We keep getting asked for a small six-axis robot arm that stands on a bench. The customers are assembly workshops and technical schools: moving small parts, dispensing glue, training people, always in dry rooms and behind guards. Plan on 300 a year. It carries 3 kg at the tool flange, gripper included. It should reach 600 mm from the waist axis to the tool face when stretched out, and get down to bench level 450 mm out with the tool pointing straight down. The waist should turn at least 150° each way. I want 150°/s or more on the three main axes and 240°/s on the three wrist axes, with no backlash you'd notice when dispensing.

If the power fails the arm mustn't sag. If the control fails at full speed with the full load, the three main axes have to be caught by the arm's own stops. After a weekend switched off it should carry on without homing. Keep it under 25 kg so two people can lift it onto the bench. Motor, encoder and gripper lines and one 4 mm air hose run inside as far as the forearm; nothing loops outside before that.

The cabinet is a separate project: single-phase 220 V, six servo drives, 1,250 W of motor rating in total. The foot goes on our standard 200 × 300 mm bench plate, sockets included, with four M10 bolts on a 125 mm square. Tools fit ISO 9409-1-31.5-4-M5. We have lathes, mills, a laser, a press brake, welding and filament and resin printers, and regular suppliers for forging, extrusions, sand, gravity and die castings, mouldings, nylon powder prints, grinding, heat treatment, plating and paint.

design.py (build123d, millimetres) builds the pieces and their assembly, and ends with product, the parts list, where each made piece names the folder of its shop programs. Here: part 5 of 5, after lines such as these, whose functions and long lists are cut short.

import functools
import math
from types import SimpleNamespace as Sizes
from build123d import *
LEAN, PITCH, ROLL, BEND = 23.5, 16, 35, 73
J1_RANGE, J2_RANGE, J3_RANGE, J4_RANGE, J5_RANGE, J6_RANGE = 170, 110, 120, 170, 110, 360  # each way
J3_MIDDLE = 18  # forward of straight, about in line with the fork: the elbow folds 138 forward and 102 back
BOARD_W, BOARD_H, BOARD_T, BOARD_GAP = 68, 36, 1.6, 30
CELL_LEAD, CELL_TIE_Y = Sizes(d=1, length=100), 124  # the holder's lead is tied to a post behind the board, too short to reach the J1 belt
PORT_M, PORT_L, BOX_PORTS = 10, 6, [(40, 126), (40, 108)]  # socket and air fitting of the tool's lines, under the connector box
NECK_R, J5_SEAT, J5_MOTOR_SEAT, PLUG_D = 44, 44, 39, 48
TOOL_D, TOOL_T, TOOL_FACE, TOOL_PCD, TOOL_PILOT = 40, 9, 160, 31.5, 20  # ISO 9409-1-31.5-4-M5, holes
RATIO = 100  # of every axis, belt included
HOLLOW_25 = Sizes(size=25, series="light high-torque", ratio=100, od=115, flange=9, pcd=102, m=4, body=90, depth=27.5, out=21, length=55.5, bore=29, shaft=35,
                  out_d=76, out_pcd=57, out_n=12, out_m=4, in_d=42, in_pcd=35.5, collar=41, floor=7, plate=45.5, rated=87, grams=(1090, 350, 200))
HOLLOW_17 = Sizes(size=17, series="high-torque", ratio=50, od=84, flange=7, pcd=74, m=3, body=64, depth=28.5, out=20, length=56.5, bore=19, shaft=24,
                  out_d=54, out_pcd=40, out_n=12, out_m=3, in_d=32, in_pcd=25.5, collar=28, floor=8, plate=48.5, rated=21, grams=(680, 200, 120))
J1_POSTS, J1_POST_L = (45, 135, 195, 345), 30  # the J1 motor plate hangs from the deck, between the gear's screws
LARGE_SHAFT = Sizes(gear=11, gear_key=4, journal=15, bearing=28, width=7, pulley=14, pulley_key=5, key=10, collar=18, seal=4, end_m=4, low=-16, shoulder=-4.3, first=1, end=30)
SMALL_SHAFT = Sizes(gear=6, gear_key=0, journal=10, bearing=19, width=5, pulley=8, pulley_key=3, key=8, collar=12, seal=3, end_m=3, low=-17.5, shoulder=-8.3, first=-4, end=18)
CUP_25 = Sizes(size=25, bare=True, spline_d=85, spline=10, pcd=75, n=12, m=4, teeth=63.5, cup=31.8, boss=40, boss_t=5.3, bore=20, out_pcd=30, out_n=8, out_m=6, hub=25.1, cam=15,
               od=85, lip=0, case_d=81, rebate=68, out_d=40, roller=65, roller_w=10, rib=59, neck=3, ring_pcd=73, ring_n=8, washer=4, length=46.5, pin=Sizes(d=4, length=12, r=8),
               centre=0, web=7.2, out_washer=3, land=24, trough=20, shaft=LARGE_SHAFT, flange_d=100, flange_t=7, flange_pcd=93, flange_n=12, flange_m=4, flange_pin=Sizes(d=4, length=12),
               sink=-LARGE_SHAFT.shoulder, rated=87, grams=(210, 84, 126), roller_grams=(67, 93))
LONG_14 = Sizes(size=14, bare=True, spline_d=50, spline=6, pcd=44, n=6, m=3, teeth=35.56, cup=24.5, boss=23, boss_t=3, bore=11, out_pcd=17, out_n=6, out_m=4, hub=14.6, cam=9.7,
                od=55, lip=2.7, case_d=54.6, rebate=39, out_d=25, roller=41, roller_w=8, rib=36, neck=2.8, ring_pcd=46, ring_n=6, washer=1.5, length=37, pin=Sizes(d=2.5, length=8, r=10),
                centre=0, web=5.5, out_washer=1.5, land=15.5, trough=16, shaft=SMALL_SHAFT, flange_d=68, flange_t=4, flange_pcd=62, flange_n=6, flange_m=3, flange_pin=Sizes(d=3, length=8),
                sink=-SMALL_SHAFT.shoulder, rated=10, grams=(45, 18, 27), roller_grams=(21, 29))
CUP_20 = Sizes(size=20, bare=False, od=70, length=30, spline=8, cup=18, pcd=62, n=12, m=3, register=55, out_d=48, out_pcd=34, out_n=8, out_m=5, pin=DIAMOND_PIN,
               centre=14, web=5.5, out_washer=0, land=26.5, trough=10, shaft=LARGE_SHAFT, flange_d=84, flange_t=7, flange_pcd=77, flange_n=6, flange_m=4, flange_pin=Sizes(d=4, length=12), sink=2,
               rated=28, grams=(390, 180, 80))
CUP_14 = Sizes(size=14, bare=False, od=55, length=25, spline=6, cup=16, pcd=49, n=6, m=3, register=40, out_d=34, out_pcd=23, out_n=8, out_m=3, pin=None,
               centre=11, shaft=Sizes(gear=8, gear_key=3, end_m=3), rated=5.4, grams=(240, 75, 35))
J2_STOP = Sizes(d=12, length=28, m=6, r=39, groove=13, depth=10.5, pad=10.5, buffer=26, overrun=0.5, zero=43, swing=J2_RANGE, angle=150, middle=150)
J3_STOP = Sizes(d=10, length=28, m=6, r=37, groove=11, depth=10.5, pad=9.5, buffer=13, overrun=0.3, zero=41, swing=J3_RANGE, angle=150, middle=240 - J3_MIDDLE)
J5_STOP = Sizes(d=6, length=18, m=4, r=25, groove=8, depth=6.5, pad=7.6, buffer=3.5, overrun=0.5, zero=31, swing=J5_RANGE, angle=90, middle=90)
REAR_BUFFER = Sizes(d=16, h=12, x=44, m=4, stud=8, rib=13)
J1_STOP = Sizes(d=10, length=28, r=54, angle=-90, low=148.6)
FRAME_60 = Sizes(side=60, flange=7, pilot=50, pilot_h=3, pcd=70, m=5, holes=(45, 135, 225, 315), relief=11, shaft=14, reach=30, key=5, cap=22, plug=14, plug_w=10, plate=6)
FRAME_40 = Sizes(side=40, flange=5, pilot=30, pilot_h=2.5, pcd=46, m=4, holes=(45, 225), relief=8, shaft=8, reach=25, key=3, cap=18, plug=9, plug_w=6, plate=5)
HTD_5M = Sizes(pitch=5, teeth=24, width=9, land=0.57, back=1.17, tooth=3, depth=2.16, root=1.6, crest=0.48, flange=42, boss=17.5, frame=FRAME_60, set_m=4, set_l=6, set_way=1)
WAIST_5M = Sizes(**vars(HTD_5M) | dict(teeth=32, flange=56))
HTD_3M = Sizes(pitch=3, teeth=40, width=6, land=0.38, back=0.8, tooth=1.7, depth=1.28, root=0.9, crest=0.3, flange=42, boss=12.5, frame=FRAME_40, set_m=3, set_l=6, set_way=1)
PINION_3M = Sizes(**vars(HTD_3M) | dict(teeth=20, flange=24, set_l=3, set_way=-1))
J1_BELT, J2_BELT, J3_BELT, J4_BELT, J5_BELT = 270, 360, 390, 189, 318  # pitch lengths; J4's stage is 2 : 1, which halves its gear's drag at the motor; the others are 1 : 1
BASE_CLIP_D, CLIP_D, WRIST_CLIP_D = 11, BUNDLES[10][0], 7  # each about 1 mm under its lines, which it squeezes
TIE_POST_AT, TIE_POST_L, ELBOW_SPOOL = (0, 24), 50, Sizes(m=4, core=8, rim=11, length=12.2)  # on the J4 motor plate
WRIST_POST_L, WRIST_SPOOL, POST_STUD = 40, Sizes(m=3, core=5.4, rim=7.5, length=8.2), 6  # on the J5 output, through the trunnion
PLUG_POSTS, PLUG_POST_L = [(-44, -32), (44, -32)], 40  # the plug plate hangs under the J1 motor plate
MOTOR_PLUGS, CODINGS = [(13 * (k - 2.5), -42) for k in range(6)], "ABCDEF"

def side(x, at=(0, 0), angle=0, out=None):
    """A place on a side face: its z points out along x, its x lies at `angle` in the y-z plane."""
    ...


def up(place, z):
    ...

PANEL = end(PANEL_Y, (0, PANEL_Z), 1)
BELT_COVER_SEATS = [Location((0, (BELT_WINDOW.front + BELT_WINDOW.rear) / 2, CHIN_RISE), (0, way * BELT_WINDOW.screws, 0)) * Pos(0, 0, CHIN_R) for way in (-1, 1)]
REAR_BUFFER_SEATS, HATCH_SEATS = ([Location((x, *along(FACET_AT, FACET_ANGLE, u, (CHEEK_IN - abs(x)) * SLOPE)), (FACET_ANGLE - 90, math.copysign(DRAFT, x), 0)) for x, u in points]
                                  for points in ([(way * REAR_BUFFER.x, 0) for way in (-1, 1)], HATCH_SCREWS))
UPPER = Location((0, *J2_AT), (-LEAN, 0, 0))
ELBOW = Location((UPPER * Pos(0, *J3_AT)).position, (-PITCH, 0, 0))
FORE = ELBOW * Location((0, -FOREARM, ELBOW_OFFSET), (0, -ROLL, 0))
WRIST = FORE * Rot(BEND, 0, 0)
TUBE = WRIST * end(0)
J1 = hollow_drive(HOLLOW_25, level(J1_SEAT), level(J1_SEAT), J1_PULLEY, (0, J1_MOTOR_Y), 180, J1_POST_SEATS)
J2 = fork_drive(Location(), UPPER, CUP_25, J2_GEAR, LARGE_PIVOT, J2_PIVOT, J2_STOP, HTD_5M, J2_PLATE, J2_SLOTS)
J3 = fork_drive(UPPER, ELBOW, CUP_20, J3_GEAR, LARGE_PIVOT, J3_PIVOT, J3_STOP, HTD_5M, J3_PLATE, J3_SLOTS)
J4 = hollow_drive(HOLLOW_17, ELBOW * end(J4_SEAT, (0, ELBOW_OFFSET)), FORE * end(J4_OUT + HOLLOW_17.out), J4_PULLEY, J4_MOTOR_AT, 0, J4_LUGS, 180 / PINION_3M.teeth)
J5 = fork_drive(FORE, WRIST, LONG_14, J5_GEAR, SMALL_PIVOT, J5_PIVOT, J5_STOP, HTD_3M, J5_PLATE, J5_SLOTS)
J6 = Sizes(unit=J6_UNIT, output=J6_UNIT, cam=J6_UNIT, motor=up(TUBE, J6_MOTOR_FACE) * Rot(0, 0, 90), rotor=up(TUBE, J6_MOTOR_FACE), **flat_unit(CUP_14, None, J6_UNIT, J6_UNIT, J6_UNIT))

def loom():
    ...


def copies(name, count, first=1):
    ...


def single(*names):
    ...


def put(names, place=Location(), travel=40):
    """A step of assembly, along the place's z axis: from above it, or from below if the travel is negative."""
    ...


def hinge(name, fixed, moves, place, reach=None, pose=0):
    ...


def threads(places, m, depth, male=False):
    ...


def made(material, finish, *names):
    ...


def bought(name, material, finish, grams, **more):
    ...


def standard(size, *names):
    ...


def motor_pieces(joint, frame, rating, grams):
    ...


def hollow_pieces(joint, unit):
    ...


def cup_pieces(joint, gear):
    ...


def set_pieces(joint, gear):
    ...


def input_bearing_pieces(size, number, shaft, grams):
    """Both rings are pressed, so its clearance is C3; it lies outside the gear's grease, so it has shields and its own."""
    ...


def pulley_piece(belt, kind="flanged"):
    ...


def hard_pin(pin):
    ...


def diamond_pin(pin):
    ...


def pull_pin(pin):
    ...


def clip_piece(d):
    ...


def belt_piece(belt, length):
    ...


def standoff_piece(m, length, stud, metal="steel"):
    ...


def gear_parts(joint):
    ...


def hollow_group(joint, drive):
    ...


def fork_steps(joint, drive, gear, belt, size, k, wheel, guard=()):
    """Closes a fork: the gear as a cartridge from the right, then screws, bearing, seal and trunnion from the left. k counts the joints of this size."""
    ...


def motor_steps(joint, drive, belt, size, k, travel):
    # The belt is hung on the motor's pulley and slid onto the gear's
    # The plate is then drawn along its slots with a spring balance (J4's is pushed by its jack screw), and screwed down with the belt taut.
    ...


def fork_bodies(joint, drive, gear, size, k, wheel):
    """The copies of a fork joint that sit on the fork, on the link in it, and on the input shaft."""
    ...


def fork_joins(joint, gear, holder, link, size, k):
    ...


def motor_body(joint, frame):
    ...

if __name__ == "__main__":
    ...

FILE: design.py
    j2, j3, j5 = fork_bodies("J2", J2, CUP_25, "Large", 1, 3), fork_bodies("J3", J3, CUP_20, "Large", 2, 4), fork_bodies("J5", J5, LONG_14, "Small", 1, 2)
    motor_plugs, wrist_plugs = ["Motor plug", *(f"Motor plug {coding}" for coding in CODINGS[1:])], single("Wrist plug", "Wrist encoder plug")
    drivers = {"J1": "Waist pulley-1", "J2": "Large pulley-1", "J3": "Large pulley-2", "J4": "Roll pulley-1", "J5": "Small pulley-1"}
    driven = {"J1": "J1 gear pulley-1", "J2": "Large gear pulley-1", "J3": "Large gear pulley-2", "J4": "J4 gear pulley-1", "J5": "Small gear pulley-1"}
    holders = {"J1": ("base", J1), "J2": ("shoulder", J2), "J3": ("upper arm", J3), "J4": ("elbow", J4), "J5": ("forearm", J5)}
    gears = {"J2": CUP_25, "J3": CUP_20, "J5": LONG_14}
    # Each torque is the lower of the gear's limit and what the motor gives past the gear's drag; J1's drive is set lower still. The drives' current limits keep to the peaks.
    ratings = {"J1": (52, 107, 180, False), "J2": (87, 204, 180, True), "J3": (28, 57, 200, True), "J4": (16, 44, 270, True), "J5": (10, 36, 270, True), "J6": (5.4, 19, 300, False)}
    orange, across = "#e0581a paint", side(1)
    product = {
        "name": "Six-axis bench robot, 3 kg",
        "yearly": 300,
        "pieces": {
            **made("aluminium A356", orange, "Base", "Shoulder", "Upper arm", "Elbow", "Forearm", "Wrist housing"),  # in the T6 temper
            **made("ABS", orange, "Shoulder belt cover", "Shoulder cable cover", "Arm cover", "Forearm cover", "Elbow lid"),
            **made("PA12", orange, "Belly cover", "Shoulder hatch", "Elbow belt cover"),
            **made("PA12", "white plastic", "Loom duct", "Elbow spool", "Wrist spool"),
            **made("aluminium 6061-T6", orange, "Gear sleeve", "Nose"),
            **made("aluminium 6061-T6", "aluminium", "Wrist ring", "J2 gear flange", "J3 gear flange", "J5 gear flange", "J1 gear pulley", "J4 gear pulley", "J2 gear case", "J5 gear case"),
            **made("aluminium 5052-H32", "aluminium", "Floor lid", "Connector panel", "Plug plate", "Cell lid", "J2 bearing ring", "J5 bearing ring", *(f"{joint} motor plate" for joint in holders)),
            **made("steel C45", "bright steel", "Large input shaft", "Small input shaft", "J2 gear output", "J5 gear output", "J2 cup washer", "J5 cup washer", "J2 output washer", "J5 output washer"),
            **made("steel C45", "blackened steel", "Large trunnion", "Small trunnion", "J1 stop slide"),
            **made("steel C45", "nickel", "Tool flange"),
            **made("rubber", "black rubber", "J1 buffer", "J2 buffer", "J3 buffer", "J5 buffer"),
            **made("acetal (POM)", "white plastic", "J1 cable sleeve", "J4 cable sleeve", "Large bush", "Small bush", "Hub guard"),
            **made("FR4", "green plastic", "Encoder board"),
            **motor_pieces("J1", FRAME_60, "400 W, 1.27 N m", 1100), **motor_pieces("J2", FRAME_60, "400 W, 1.27 N m, with 24 V brake", 1480),
            **motor_pieces("J3", FRAME_60, "200 W, 0.64 N m, with 24 V brake", 1170), **motor_pieces("J4", FRAME_40, "100 W, 0.32 N m, up to 6000 rpm, with 24 V brake", 540),
            **motor_pieces("J5", FRAME_40, "100 W, 0.32 N m, up to 6000 rpm, with 24 V brake", 540), **motor_pieces("J6", FRAME_40, "50 W, 0.16 N m, up to 6000 rpm, with shaft seal and two sockets", 260),
            **hollow_pieces("J1", HOLLOW_25), **set_pieces("J2", CUP_25), **cup_pieces("J3", CUP_20), **hollow_pieces("J4", HOLLOW_17), **set_pieces("J5", LONG_14), **cup_pieces("J6", CUP_14),
            "J1 belt": belt_piece(WAIST_5M, J1_BELT), "J2 belt": belt_piece(HTD_5M, J2_BELT), "J3 belt": belt_piece(HTD_5M, J3_BELT),
            "J4 belt": belt_piece(HTD_3M, J4_BELT), "J5 belt": belt_piece(HTD_3M, J5_BELT),
            "Waist pulley": pulley_piece(WAIST_5M), "Large pulley": pulley_piece(HTD_5M), "Roll pulley": pulley_piece(PINION_3M), "Small pulley": pulley_piece(HTD_3M),
            "Large gear pulley": pulley_piece(HTD_5M, "plain"), "Small gear pulley": pulley_piece(HTD_3M, "plain"),
            "J1 post": standoff_piece(4, J1_POST_L, 8), "Board post": standoff_piece(3, BOARD_GAP, 0), "Wrist post": standoff_piece(3, WRIST_POST_L, POST_STUD),
            "Plug post": standoff_piece(4, PLUG_POST_L, 6, "aluminium"), "Tie post": standoff_piece(4, TIE_POST_L, POST_STUD, "aluminium"),
            **input_bearing_pieces("Large", 6902, LARGE_SHAFT, (5, 11)), **input_bearing_pieces("Small", 6800, SMALL_SHAFT, (1.5, 4)),
            **standard("BEARING 6805", "Small support bearing inner", "Small support bearing outer"),
            "Large support bearing inner": bought("ball bearing 6809-2RS, 45 x 58 x 7", "bearing steel", "bright steel", 15),
            "Large support bearing outer": bought("ball bearing 6809-2RS, 45 x 58 x 7", "bearing steel", "bright steel", 25),
            "Large seal": bought("rotary shaft seal 50 x 58 x 4, NBR", "rubber", "black rubber", 5),
            "Small seal": bought("rotary shaft seal 30 x 37 x 4, NBR", "rubber", "black rubber", 3),
            "Large input seal": bought("rotary shaft seal 18 x 28 x 4, NBR", "rubber", "black rubber", 2.5),
            "Small input seal": bought("rotary shaft seal 12 x 19 x 3, NBR", "rubber", "black rubber", 1),
            "Large gear key": bought("parallel key DIN6885 A 4 x 4 x 8", "steel C45", "bright steel", 0.9),
            "Large pulley key": bought("parallel key DIN6885 A 5 x 5 x 10", "steel C45", "bright steel", 1.8),
            "Small pulley key": bought("parallel key DIN6885 A 3 x 3 x 8", "steel C45", "bright steel", 0.5),
            "Loom clip": clip_piece(CLIP_D), "Wrist clip": clip_piece(WRIST_CLIP_D), "Base clip": clip_piece(BASE_CLIP_D),
            **dict.fromkeys(["Cable tie", "Duct tie", "Elbow tie", "Wrist tie", "Cell tie"], bought("nylon ratchet tie, 3.6 wide, tail cut off", "PA6", "black plastic", 0.4, flexible=True)),
            "Plug tie": bought("nylon ratchet tie, 3.6 wide, with M4 screw eye, tail cut off", "PA6", "black plastic", 0.8, flexible=True),
            **{name: bought(f"snap-in plug and receptacle, coding {coding}, 2 x 3 ways, 4.2 mm pitch, 250 V 9 A, with strain reliefs", "PA6", "white plastic", 5)
               for name, coding in zip(motor_plugs, CODINGS)},
            "Wrist plug": bought("keyed in-line power plug and receptacle, 4 ways, 250 V 3 A", "PA6", "white plastic", 2),
            "Wrist encoder plug": bought("keyed in-line signal plug and receptacle, 6 ways, 2 mm pitch, 50 V 1 A", "PA6", "black plastic", 1),
            "Cell holder": bought(f"holder for one AA cell, with {CELL_LEAD.length} mm leads and a JST PH plug", "ABS", "black plastic", 6),
            **standard("CELL AA", "Backup cell"),  # ER14505, lithium, 3.6 V
            "Earth bar": bought("earth bar, 8 push-in ways for 0.25 to 1.5 mm2", "brass", "tin", 22),
            "Tool socket": bought("keyed M8 panel socket, 6 ways, 30 V 1.5 A, M10 x 1", "brass", "nickel", 8, threads=threads([Location()], PORT_M, PORT_L, male=True)),
            "Air fitting": bought("push-in union for 4 mm hose, 10 bar, M10 x 1", "brass", "nickel", 9, threads=threads([Location()], PORT_M, PORT_L, male=True)),
            "J2 rear buffer": bought(f"polyurethane buffer {REAR_BUFFER.d} x {REAR_BUFFER.h}, 90 Shore A, M{REAR_BUFFER.m} x {REAR_BUFFER.stud} stud", "rubber", "black rubber", 5,
                                     threads=threads([Location()], REAR_BUFFER.m, REAR_BUFFER.stud, male=True)),
            **standard("ORING 40x2.5", "J1 sleeve O-ring"), **standard("ORING 27x2.5", "J4 sleeve O-ring"), **standard("ORING 30x1", "J6 motor O-ring"),
            "Forearm plug": bought(f"rubber blanking plug for a {PLUG_D} mm hole", "rubber", "black rubber", 6),
            "Earth terminal": bought("ring terminal M4, 1.5 mm2, bare", "copper", "tin", 0.8),
            "Earth washer": bought("toothed lock washer DIN 6797 A 4.3", "spring steel", "zinc steel", 0.1),
            "Power socket": bought("keyed circular flange socket, shell 24, 26 contacts, 250 V 10 A", "zinc", "nickel", 38),
            "Signal socket": bought("keyed circular flange socket, shell 24, 18 contacts, 60 V 5 A", "zinc", "nickel", 38),
            "J1 stop pin": hard_pin(J1_STOP), **{f"{joint} stop pin": pull_pin(stop) for joint, stop in zip(gears, (J2_STOP, J3_STOP, J5_STOP))},
            **{f"{joint} output dowel": (hard_pin if gear.bare else diamond_pin)(gear.pin) for joint, gear in gears.items()},
            **{f"{joint} flange dowel": hard_pin(gear.flange_pin) for joint, gear in gears.items()},
            **standard("ISO2338 5x10", "Tool flange pin"),
            **standard("ISO4026 M4x6", "Waist set screw", "Large set screw"), **standard("ISO4026 M3x6", "Small set screw"), **standard("ISO4026 M3x3", "Roll set screw"),
            **standard("ISO4026 M3x4", "J5 cam set screw"), **standard("ISO4026 M4x12", "J4 jack screw"),
            **standard("ISO10642 M3x6", "Belt cover screw", "Floor lid screw", "Holder screw"), **standard("ISO10642 M3x35", "J6 gear screw"),
            **standard("ISO10642 M3x8", "Belly cover screw", "Hatch screw", "Small trunnion screw", "J2 ring screw", "J5 ring screw"),
            **standard("ISO4762 M3x6", "Socket screw", "Board screw", "J5 end screw", "J6 end screw"),
            **standard("ISO4762 M3x8", "Shoulder cover screw", "Arm cover screw", "Forearm cover screw", "Elbow lid screw", "Panel screw", "Cell lid screw"),
            **standard("ISO4762 M3x10", "Board post screw", "J5 flange screw"),
            **standard("ISO4762 M3x12", "J1 pulley screw", "J4 pulley screw", "J4 gear screw", "J4 output screw", "J4 plate screw", "J5 plate screw", "Tool flange screw", "Earth bar screw"),
            **standard("ISO4762 M3x14", "Wrist spool screw"), **standard("ISO4762 M3x16", "Ring screw"),
            **standard("ISO4762 M3x20", "J6 output screw"), **standard("ISO4762 M3x25", "J5 gear screw"), **standard("ISO4762 M3x35", "J3 gear screw"),
            **standard("ISO4762 M4x8", "J3 end screw", "Wrist clip screw", "Duct screw"),
            **standard("ISO4762 M4x10", "Clip screw", "Earth screw", "Plug plate screw", "J4 motor screw", "J5 motor screw", "J5 cup screw", "J5 output screw"),
            **standard("ISO4762 M4x12", "J1 plate screw", "J1 output screw", "J2 end screw", "Large trunnion screw", "J6 motor screw"),
            **standard("ISO4762 M4x14", "J2 plate screw", "J3 plate screw"), **standard("ISO4762 M4x18", "Elbow spool screw"),
            **standard("ISO4762 M4x16", "J1 gear screw", "J2 flange screw", "J3 flange screw"), **standard("ISO4762 M4x30", "J2 gear screw"),
            **standard("ISO4762 M5x12", "J1 motor screw"), **standard("ISO4762 M5x14", "J2 motor screw", "J3 motor screw", "J3 output screw"),
            **standard("ISO4762 M6x14", "J2 output screw"), **standard("ISO4762 M6x16", "J2 cup screw"),
        },
        "bodies": {
            "base": ["Base-1"],
            "shoulder": [*single("Shoulder", "Shoulder hatch", "Shoulder belt cover", "Shoulder cable cover", "J1 gear output", "J1 cable sleeve", "J1 sleeve O-ring", "J1 stop pin"),
                         *single("Loom duct", "Duct screw", "Duct tie", "Loom clip", "Clip screw"), *copies("J1 output screw", HOLLOW_25.out_n), *copies("Shoulder cover screw", 8),
                         *copies("Hatch screw", 2), *copies("J2 rear buffer", 2), *j2.fork, *motor_body("J2", FRAME_60)],
            "upper arm": ["Upper arm-1", "Hub guard-1", "Loom clip-2", "Clip screw-2", *copies("Arm cover", 2), *copies("Arm cover screw", 12), *j2.link, *j3.fork, *motor_body("J3", FRAME_60)],
            "elbow": [*single("Elbow", "Elbow lid", "Elbow belt cover", "J4 gear case", "J4 jack screw", "Tie post", "Elbow spool", "Elbow spool screw", "Elbow tie"), *copies("Elbow lid screw", 4),
                      *copies("Belt cover screw", 2), *copies("J4 gear screw", 12), *j3.link, *motor_body("J4", FRAME_40)],
            "forearm": [*single("Forearm", "Forearm plug", "J4 gear output", "J4 cable sleeve", "J4 sleeve O-ring", "Cable tie", "Wrist clip", "Plug tie"), *copies("Wrist clip screw", 2),
                        "Tool socket-2", "Air fitting-2", *wrist_plugs, *copies("J4 output screw", HOLLOW_17.out_n),
                        *copies("Forearm cover", 2), *copies("Forearm cover screw", 8), *j5.fork, *motor_body("J5", FRAME_40)],
            "wrist": [*single("Wrist housing", "Wrist ring", "Gear sleeve", "Belly cover", "J6 motor case", "J6 motor O-ring", "J6 gear case", "J6 O-ring"), *copies("Ring screw", 4), *copies("J6 motor screw", 2),
                      *single("Wrist post", "Wrist spool", "Wrist spool screw", "Wrist tie"), *copies("J6 gear screw", CUP_14.n), *copies("Belly cover screw", 2), *j5.link],
            "flange": [*single("Nose", "Tool flange", "Tool flange pin", "J6 gear output", "J6 gear cap"), *copies("J6 output screw", CUP_14.out_n), *copies("Tool flange screw", 3)],
            **{f"{joint} input": [*single(f"{joint} gear input", f"{joint} gear pulley"), *copies(f"{joint} pulley screw", 6)] for joint in ("J1", "J4")},
            "J2 input": j2.shaft, "J3 input": j3.shaft, "J5 input": j5.shaft,
            "J6 input": single("J6 motor shaft", "J6 gear input", "J6 end screw"),
            **{f"{joint} rotor": [f"{joint} motor shaft-1", wheel, wheel.replace("pulley", "set screw")] for joint, wheel in drivers.items()},
        },
        # The screws of gears, trunnions, pulleys and motors are class 12.9 and set with thread locker, which also seals the gear outputs' threads
        "joins": [*fork_joins("J2", CUP_25, "Shoulder-1", "Upper arm-1", "Large", 1), *fork_joins("J3", CUP_20, "Upper arm-1", "Elbow-1", "Large", 2),
                  *fork_joins("J5", LONG_14, "Forearm-1", "Wrist housing-1", "Small", 1),
                  ["J1 stop pin-1", "Shoulder-1", "press"], *([pad, other, "glue"] for pad in copies("J1 buffer", 2) for other in ("Base-1", "J1 stop slide-1")),
                  *([plug, "Plug plate-1", "snap"] for plug in single(*motor_plugs)), *(["Plug tie-1", plug, "tie"] for plug in wrist_plugs), ["Backup cell-1", "Cell holder-1", "snap"],
                  ["Duct tie-1", "Loom duct-1", "tie"], ["Elbow tie-1", "Elbow spool-1", "tie"], ["Cable tie-1", "J4 cable sleeve-1", "tie"], ["Wrist tie-1", "Wrist spool-1", "tie"],
                  ["Cell tie-1", "Board post-1", "tie"],
                  ["J1 cable sleeve-1", "Shoulder-1", "press"], ["J4 cable sleeve-1", "Forearm-1", "press"], ["Hub guard-1", "Upper arm-1", "press"],
                  ["Tool flange pin-1", "Nose-1", "press"], ["Forearm plug-1", "Forearm-1", "snap"],
                  *([f"{joint} gear cap-1", f"{joint} gear output-1", "press"] for joint in ("J3", "J6"))],
        "joints": [hinge("J1", "base", "shoulder", J1.seat, J1_RANGE), hinge("J2", "shoulder", "upper arm", J2.flange, J2_RANGE, -LEAN),
                   hinge("J3", "upper arm", "elbow", J3.flange, J3_RANGE, 90 + LEAN - PITCH - J3_MIDDLE), hinge("J4", "elbow", "forearm", J4.seat, J4_RANGE, ROLL),
                   hinge("J5", "forearm", "wrist", J5.flange, J5_RANGE, BEND), hinge("J6", "wrist", "flange", J6.rotor, J6_RANGE),
                   *(hinge(f"{joint} {part}", link, f"{joint} {part}", place) for joint, (link, drive) in holders.items() for part, place in (("input", drive.shaft), ("rotor", drive.rotor))),
                   hinge("J6 input", "wrist", "J6 input", J6.rotor)],
        "couples": [*({"follows": f"{joint} input", "drive": joint, "ratio": -(HOLLOW_17.ratio if joint == "J4" else RATIO), "unit": True,
                       "between": single(f"{joint} gear input", f"{joint} flexspline" if joint in ("J2", "J5") else f"{joint} gear output")} for joint in ratings),
                    *({"follows": f"{joint} rotor", "drive": f"{joint} input", "between": [drivers[joint], driven[joint]], "belt": f"{joint} belt-1"} for joint in holders)],
        "drives": [{"joint": joint, "by": single(f"{joint} motor case", f"{joint} motor shaft"), "rated": rated, "peak": peak, "speed": speed, "brake": brake}
                   for joint, (rated, peak, speed, brake) in ratings.items()],
        "tools": [{"on": "Tool flange-1", "at": list(up(TUBE, TOOL_FACE).position), "payload_kg": 3}],
        # The cabinet is a unit of its own: 220 V single phase, 1.5 kVA, through isolator, fuses and two contactors. The two-channel stop buttons make the drives brake
        #   at peak torque (J1 within 12 degrees), then open the contactors; without power each drive shorts its motor through its dynamic brake, which also stops J1 and J6.
        # Motor rails: six servo drives in the cabinet, 220 V; rated / peak 2.8 / 8.4 A for J1 and J2, 1.6 / 4.8 A for J3, 1.1 / 3.3 A for J4 and J5, 0.7 / 2.1 A for J6.
        #   Each reaches its motor by the power socket, a short lead, its own coded plug on the plug plate and one orange line: U, V, W and earth, 0.5 mm2 (J6: 0.3 mm2).
        #   Each drive limits its motor's current and trips on overload.
        # Power socket: 18 phases, 4 brake feeds, 1 common brake return (four 0.2 mm2 cores in one crimp) and 1 earth, which meets first: 24 of its 26 contacts.
        # Earth: 1.5 mm2, green and yellow, from the power socket to the earth bar, and from there to its own screw on a bare face of the base.
        #   The six motors' earth cores leave their plugs for the same bar, and earth the links that the motors lie in.
        # Brake rail: 24 V 2 A from the cabinet's supply; one relay for each brake of J2 to J5, 0.3 A each, on two 0.2 mm2 cores of the motor's line. Without it the brakes hold.
        # Encoder rail: 5 V 1.2 A from the drives, by the signal socket, its short lead and the encoder board; one black line to each encoder: 5 V, 0 V, a data pair, cell, screen.
        # Backup rail: 3.6 V from the lithium cell under the cell lid, 0.3 mA, by its lead to the encoder board, and through a resistor and a diode to the turn counters of all six encoders.
        #   The cell is changed every year from outside, with the power on.
        # Tool: 24 V 1 A, 0 V and four signals on one black line, and a 4 mm air hose, from the ports under the connector box to those on the forearm.
        # The lines have no jackets: each is a bunch of loose, finely stranded ETFE cores (1.35 mm over 0.5 mm2) in a greased braid, so that the cores slide as a joint twists them.
        #   They are gripped on both sides of every joint: by the base clip or their plugs, the duct's tie, the two loom clips, the elbow's tie, the J4 sleeve's tie, the wrist clip and the wrist's tie.
        #   They hang in a loop under J1 and lie in another behind J4.
        #   Each ends in the keyed plug that comes with its motor, which passes the J1 sleeve; only the motor's socket is drawn
        #   J6's two lines have short last lengths of their own, which are renewed as wearing parts; under the left forearm cover they have plugs that don't fit each other.
        "cables": loom(),
        "order": [
            {"put": ["Base-1"]},
            put(single("Tool socket", "Air fitting"), travel=-25), put(copies("J1 post", 4), travel=-130),
            hollow_group("J1", J1), put("@J1 gear", travel=70), put(copies("J1 gear screw", 12)), put("J1 stop slide-1", travel=20), put(copies("J1 buffer", 2), travel=20),
            put("Earth washer-1", travel=-40), put("Earth terminal-1", travel=-40), put("Earth screw-1", travel=-50),

            *motor_steps("J1", J1, WAIST_5M, "Waist", 1, -135), put("Base clip-1", travel=-100), put("Clip screw-3", travel=-110), put(copies("Plug post", 2), travel=-105),
            {"group": "plugs", "steps": [{"put": ["Plug plate-1"]}, put("Earth bar-1", travel=15), put(copies("Earth bar screw", 2), travel=20), put(single(*motor_plugs), travel=25)]},
            put("@plugs", travel=-70), put(copies("Plug plate screw", 2), travel=-65),
            {"group": "connectors", "steps": [
                {"put": ["Connector panel-1"]}, put(single("Power socket", "Signal socket"), PANEL, 20), put(copies("Socket screw", 4), PANEL, 25), put(copies("Board post", 4), PANEL, -20),
                put(copies("Board post screw", 4), PANEL, 25), put("Encoder board-1", PANEL, -20), put(copies("Board screw", 4), PANEL, -20),
                # The cell's lead is passed in through its window, plugged and tied before the panel goes home; it has no step of its own
                {"put": single("Cell tie"), "in_place": "tied"}]},
            put("@connectors", PANEL, 60), put(copies("Panel screw", 4), PANEL, 25),
            {"group": "cell", "steps": [{"put": ["Cell lid-1"]}, put("Cell holder-1", travel=-20), put(copies("Holder screw", 2), travel=-20), put("Backup cell-1", travel=-20)]},
            put("@cell", travel=30), put(copies("Cell lid screw", 2), travel=20),
            {"group": "shoulder", "steps": [{"put": ["Shoulder-1"]}, put("J1 stop pin-1", travel=-25), put("J1 cable sleeve-1", travel=-25), put(copies("J2 rear buffer", 2), HATCH_SEATS[0], 20)]},
            put("J1 sleeve O-ring-1", travel=15), put("@shoulder", travel=85), put(copies("J1 output screw", HOLLOW_25.out_n), travel=260),
            put("Loom duct-1", across, -100), put("Duct screw-1", across, -35), put("Shoulder hatch-1", travel=190), put(copies("Hatch screw", 2), HATCH_SEATS[0], 45),
            {"group": "upper arm", "steps": [{"put": ["Upper arm-1"]}, put(copies("J2 buffer", 2), across, -55)]},
            put("@upper arm", UPPER, 120), *fork_steps("J2", J2, CUP_25, HTD_5M, "Large", 1, 3, ["Hub guard-1"]), *motor_steps("J2", J2, HTD_5M, "Large", 1, 150),
            hollow_group("J4", J4),
            # The diamond pin goes into the bare elbow, its lands square to the radius; the anvil reaches the web through the bearing seat.
            {"group": "elbow", "steps": [
                {"put": ["Elbow-1"]}, put("J3 output dowel-1", across, 35), put(copies("J3 buffer", 2), across, -15), put("@J4 gear", J4.seat, 75), put(copies("J4 gear screw", 12), J4.seat)]},
            put("@elbow", UPPER, 170), *fork_steps("J3", J3, CUP_20, HTD_5M, "Large", 2, 4), *motor_steps("J3", J3, HTD_5M, "Large", 2, 150),
            # The J4 belt is guided onto the gear's pulley through the belt window; the jack screw is turned until a span, plucked there, sounds 430 Hz.
            *motor_steps("J4", J4, PINION_3M, "Roll", 1, -130), put("J4 jack screw-1", ELBOW, 25),
            put("Tie post-1", J4.seat, -110), put("Elbow spool-1", J4.seat, -60), put("Elbow spool screw-1", J4.seat, -60),
            {"group": "forearm", "steps": [{"put": ["Forearm-1"]}, put("J4 cable sleeve-1", J4.seat, -25), put(["Tool socket-2", "Air fitting-2"], FORE, 20)]},
            put("J4 sleeve O-ring-1", J4.seat, 15), put("@forearm", J4.seat, 90), put(copies("J4 output screw", HOLLOW_17.out_n), J4.seat, 230),
            # The lines are drawn in from the base one by one, the large plugs first; they have no step of their own
            {"put": single("Duct tie", "Elbow tie", "Cable tie"), "in_place": "tied"}, put("Forearm plug-1", J4.seat, 115),
            {"group": "J6 motor", "steps": [{"put": ["Wrist ring-1"]}, put("J6 motor O-ring-1", TUBE, -20), put(single("J6 motor case", "J6 motor shaft"), TUBE, -45), put(copies("J6 motor screw", 2), TUBE, -70)]},
            {"group": "nose", "steps": [{"put": ["Nose-1"]}, put("Tool flange pin-1", TUBE, 20)]},
            {"group": "wrist", "steps": [
                {"put": ["Wrist housing-1"]}, put("@J6 motor", TUBE, 60), put(copies("Ring screw", 4), TUBE, 45), put("J6 O-ring-1", TUBE, 20), put(gear_parts("J6"), TUBE, 20),
                put("J6 end screw-1", TUBE, 25), put("J6 gear cap-1", TUBE, 10), put("Gear sleeve-1", TUBE), put(copies("J6 gear screw", CUP_14.n), TUBE, 45), put("@nose", TUBE, 15),
                put(copies("J6 output screw", CUP_14.out_n), TUBE, 45), put("Tool flange-1", TUBE, 15), put(copies("Tool flange screw", 3), TUBE, 25),
                put("Belly cover-1", WRIST, -25), put(copies("Belly cover screw", 2), WRIST, -20), put(copies("J5 buffer", 2), J5.flange, -15)]},
            # The J6 lines, plugged into their motor, are fished out through the bearing seat before the wrist goes into its fork; bearing, seal, trunnion and bush go over them.
            put("@wrist", J4.seat, 110), *fork_steps("J5", J5, LONG_14, HTD_3M, "Small", 1, 2), *motor_steps("J5", J5, HTD_3M, "Small", 1, 125),
            put("Wrist post-1", J5.flange, -65), put("Wrist spool-1", J5.flange, -30), put("Wrist spool screw-1", J5.flange, -35), {"put": single("Wrist tie"), "in_place": "tied"},
            put(copies("Loom clip", 2), across, -30), put(copies("Clip screw", 2), across, -35),
            {"group": "wrist plugs", "steps": [{"put": ["Plug tie-1"]}, *(put(plug, J4.seat, 25) for plug in wrist_plugs)]},
            put("@wrist plugs", J5.flange, -30), put("Wrist clip-1", J5.flange, -30), put(copies("Wrist clip screw", 2), J5.flange, -30),
            put("Elbow belt cover-1", ELBOW, 20), *(put(f"Belt cover screw-{k}", ELBOW * seat, 15) for k, seat in enumerate(BELT_COVER_SEATS, 1)),
            put("Floor lid-1", travel=-30), put(copies("Floor lid screw", 4), travel=-15),
            put("Shoulder belt cover-1", across, 20), put("Shoulder cable cover-1", across, -20), put(copies("Shoulder cover screw", 4), across, 25), put(copies("Shoulder cover screw", 4, 5), across, -25),
            put("Arm cover-1", across, 25), put("Arm cover-2", across, -25), put(copies("Arm cover screw", 6), across, 25), put(copies("Arm cover screw", 6, 7), across, -25),
            put("Elbow lid-1", J4.seat, -25), put(copies("Elbow lid screw", 4), J4.seat, -25),
            put("Forearm cover-1", J5.flange, 25), put("Forearm cover-2", J5.flange, -25), put(copies("Forearm cover screw", 4), J5.flange, 25), put(copies("Forearm cover screw", 4, 5), J5.flange, -25),
        ],
        "show": [{"move": {"J1": -55, "J2": 60, "J3": -20, "J4": -ROLL, "J5": -7, "J6": 0}, "seconds": 1.3},
                 {"move": {"J2": 25, "J3": -12, "J5": 20}, "seconds": 0.7},
                 {"move": {"J1": 55, "J6": 180}, "seconds": 1.2},
                 {"move": {"J2": 60, "J3": -20, "J5": -7}, "seconds": 0.7},
                 {"move": {"J1": 20, "J2": 10, "J3": -45, "J4": 135, "J5": -110, "J6": -180}, "seconds": 1.5},
                 {"move": dict.fromkeys(ratings, 0), "seconds": 1.2}],
        "stands": False,
        "mounted": ["Base-1"],
        "spec": {"grams": 21100, "volts": 220, "watts": 1250, "mates": [["Tool flange-1", "PCD 31.5"], ["Base-1", "holes 125"]]},  # the mass is an estimate
    }
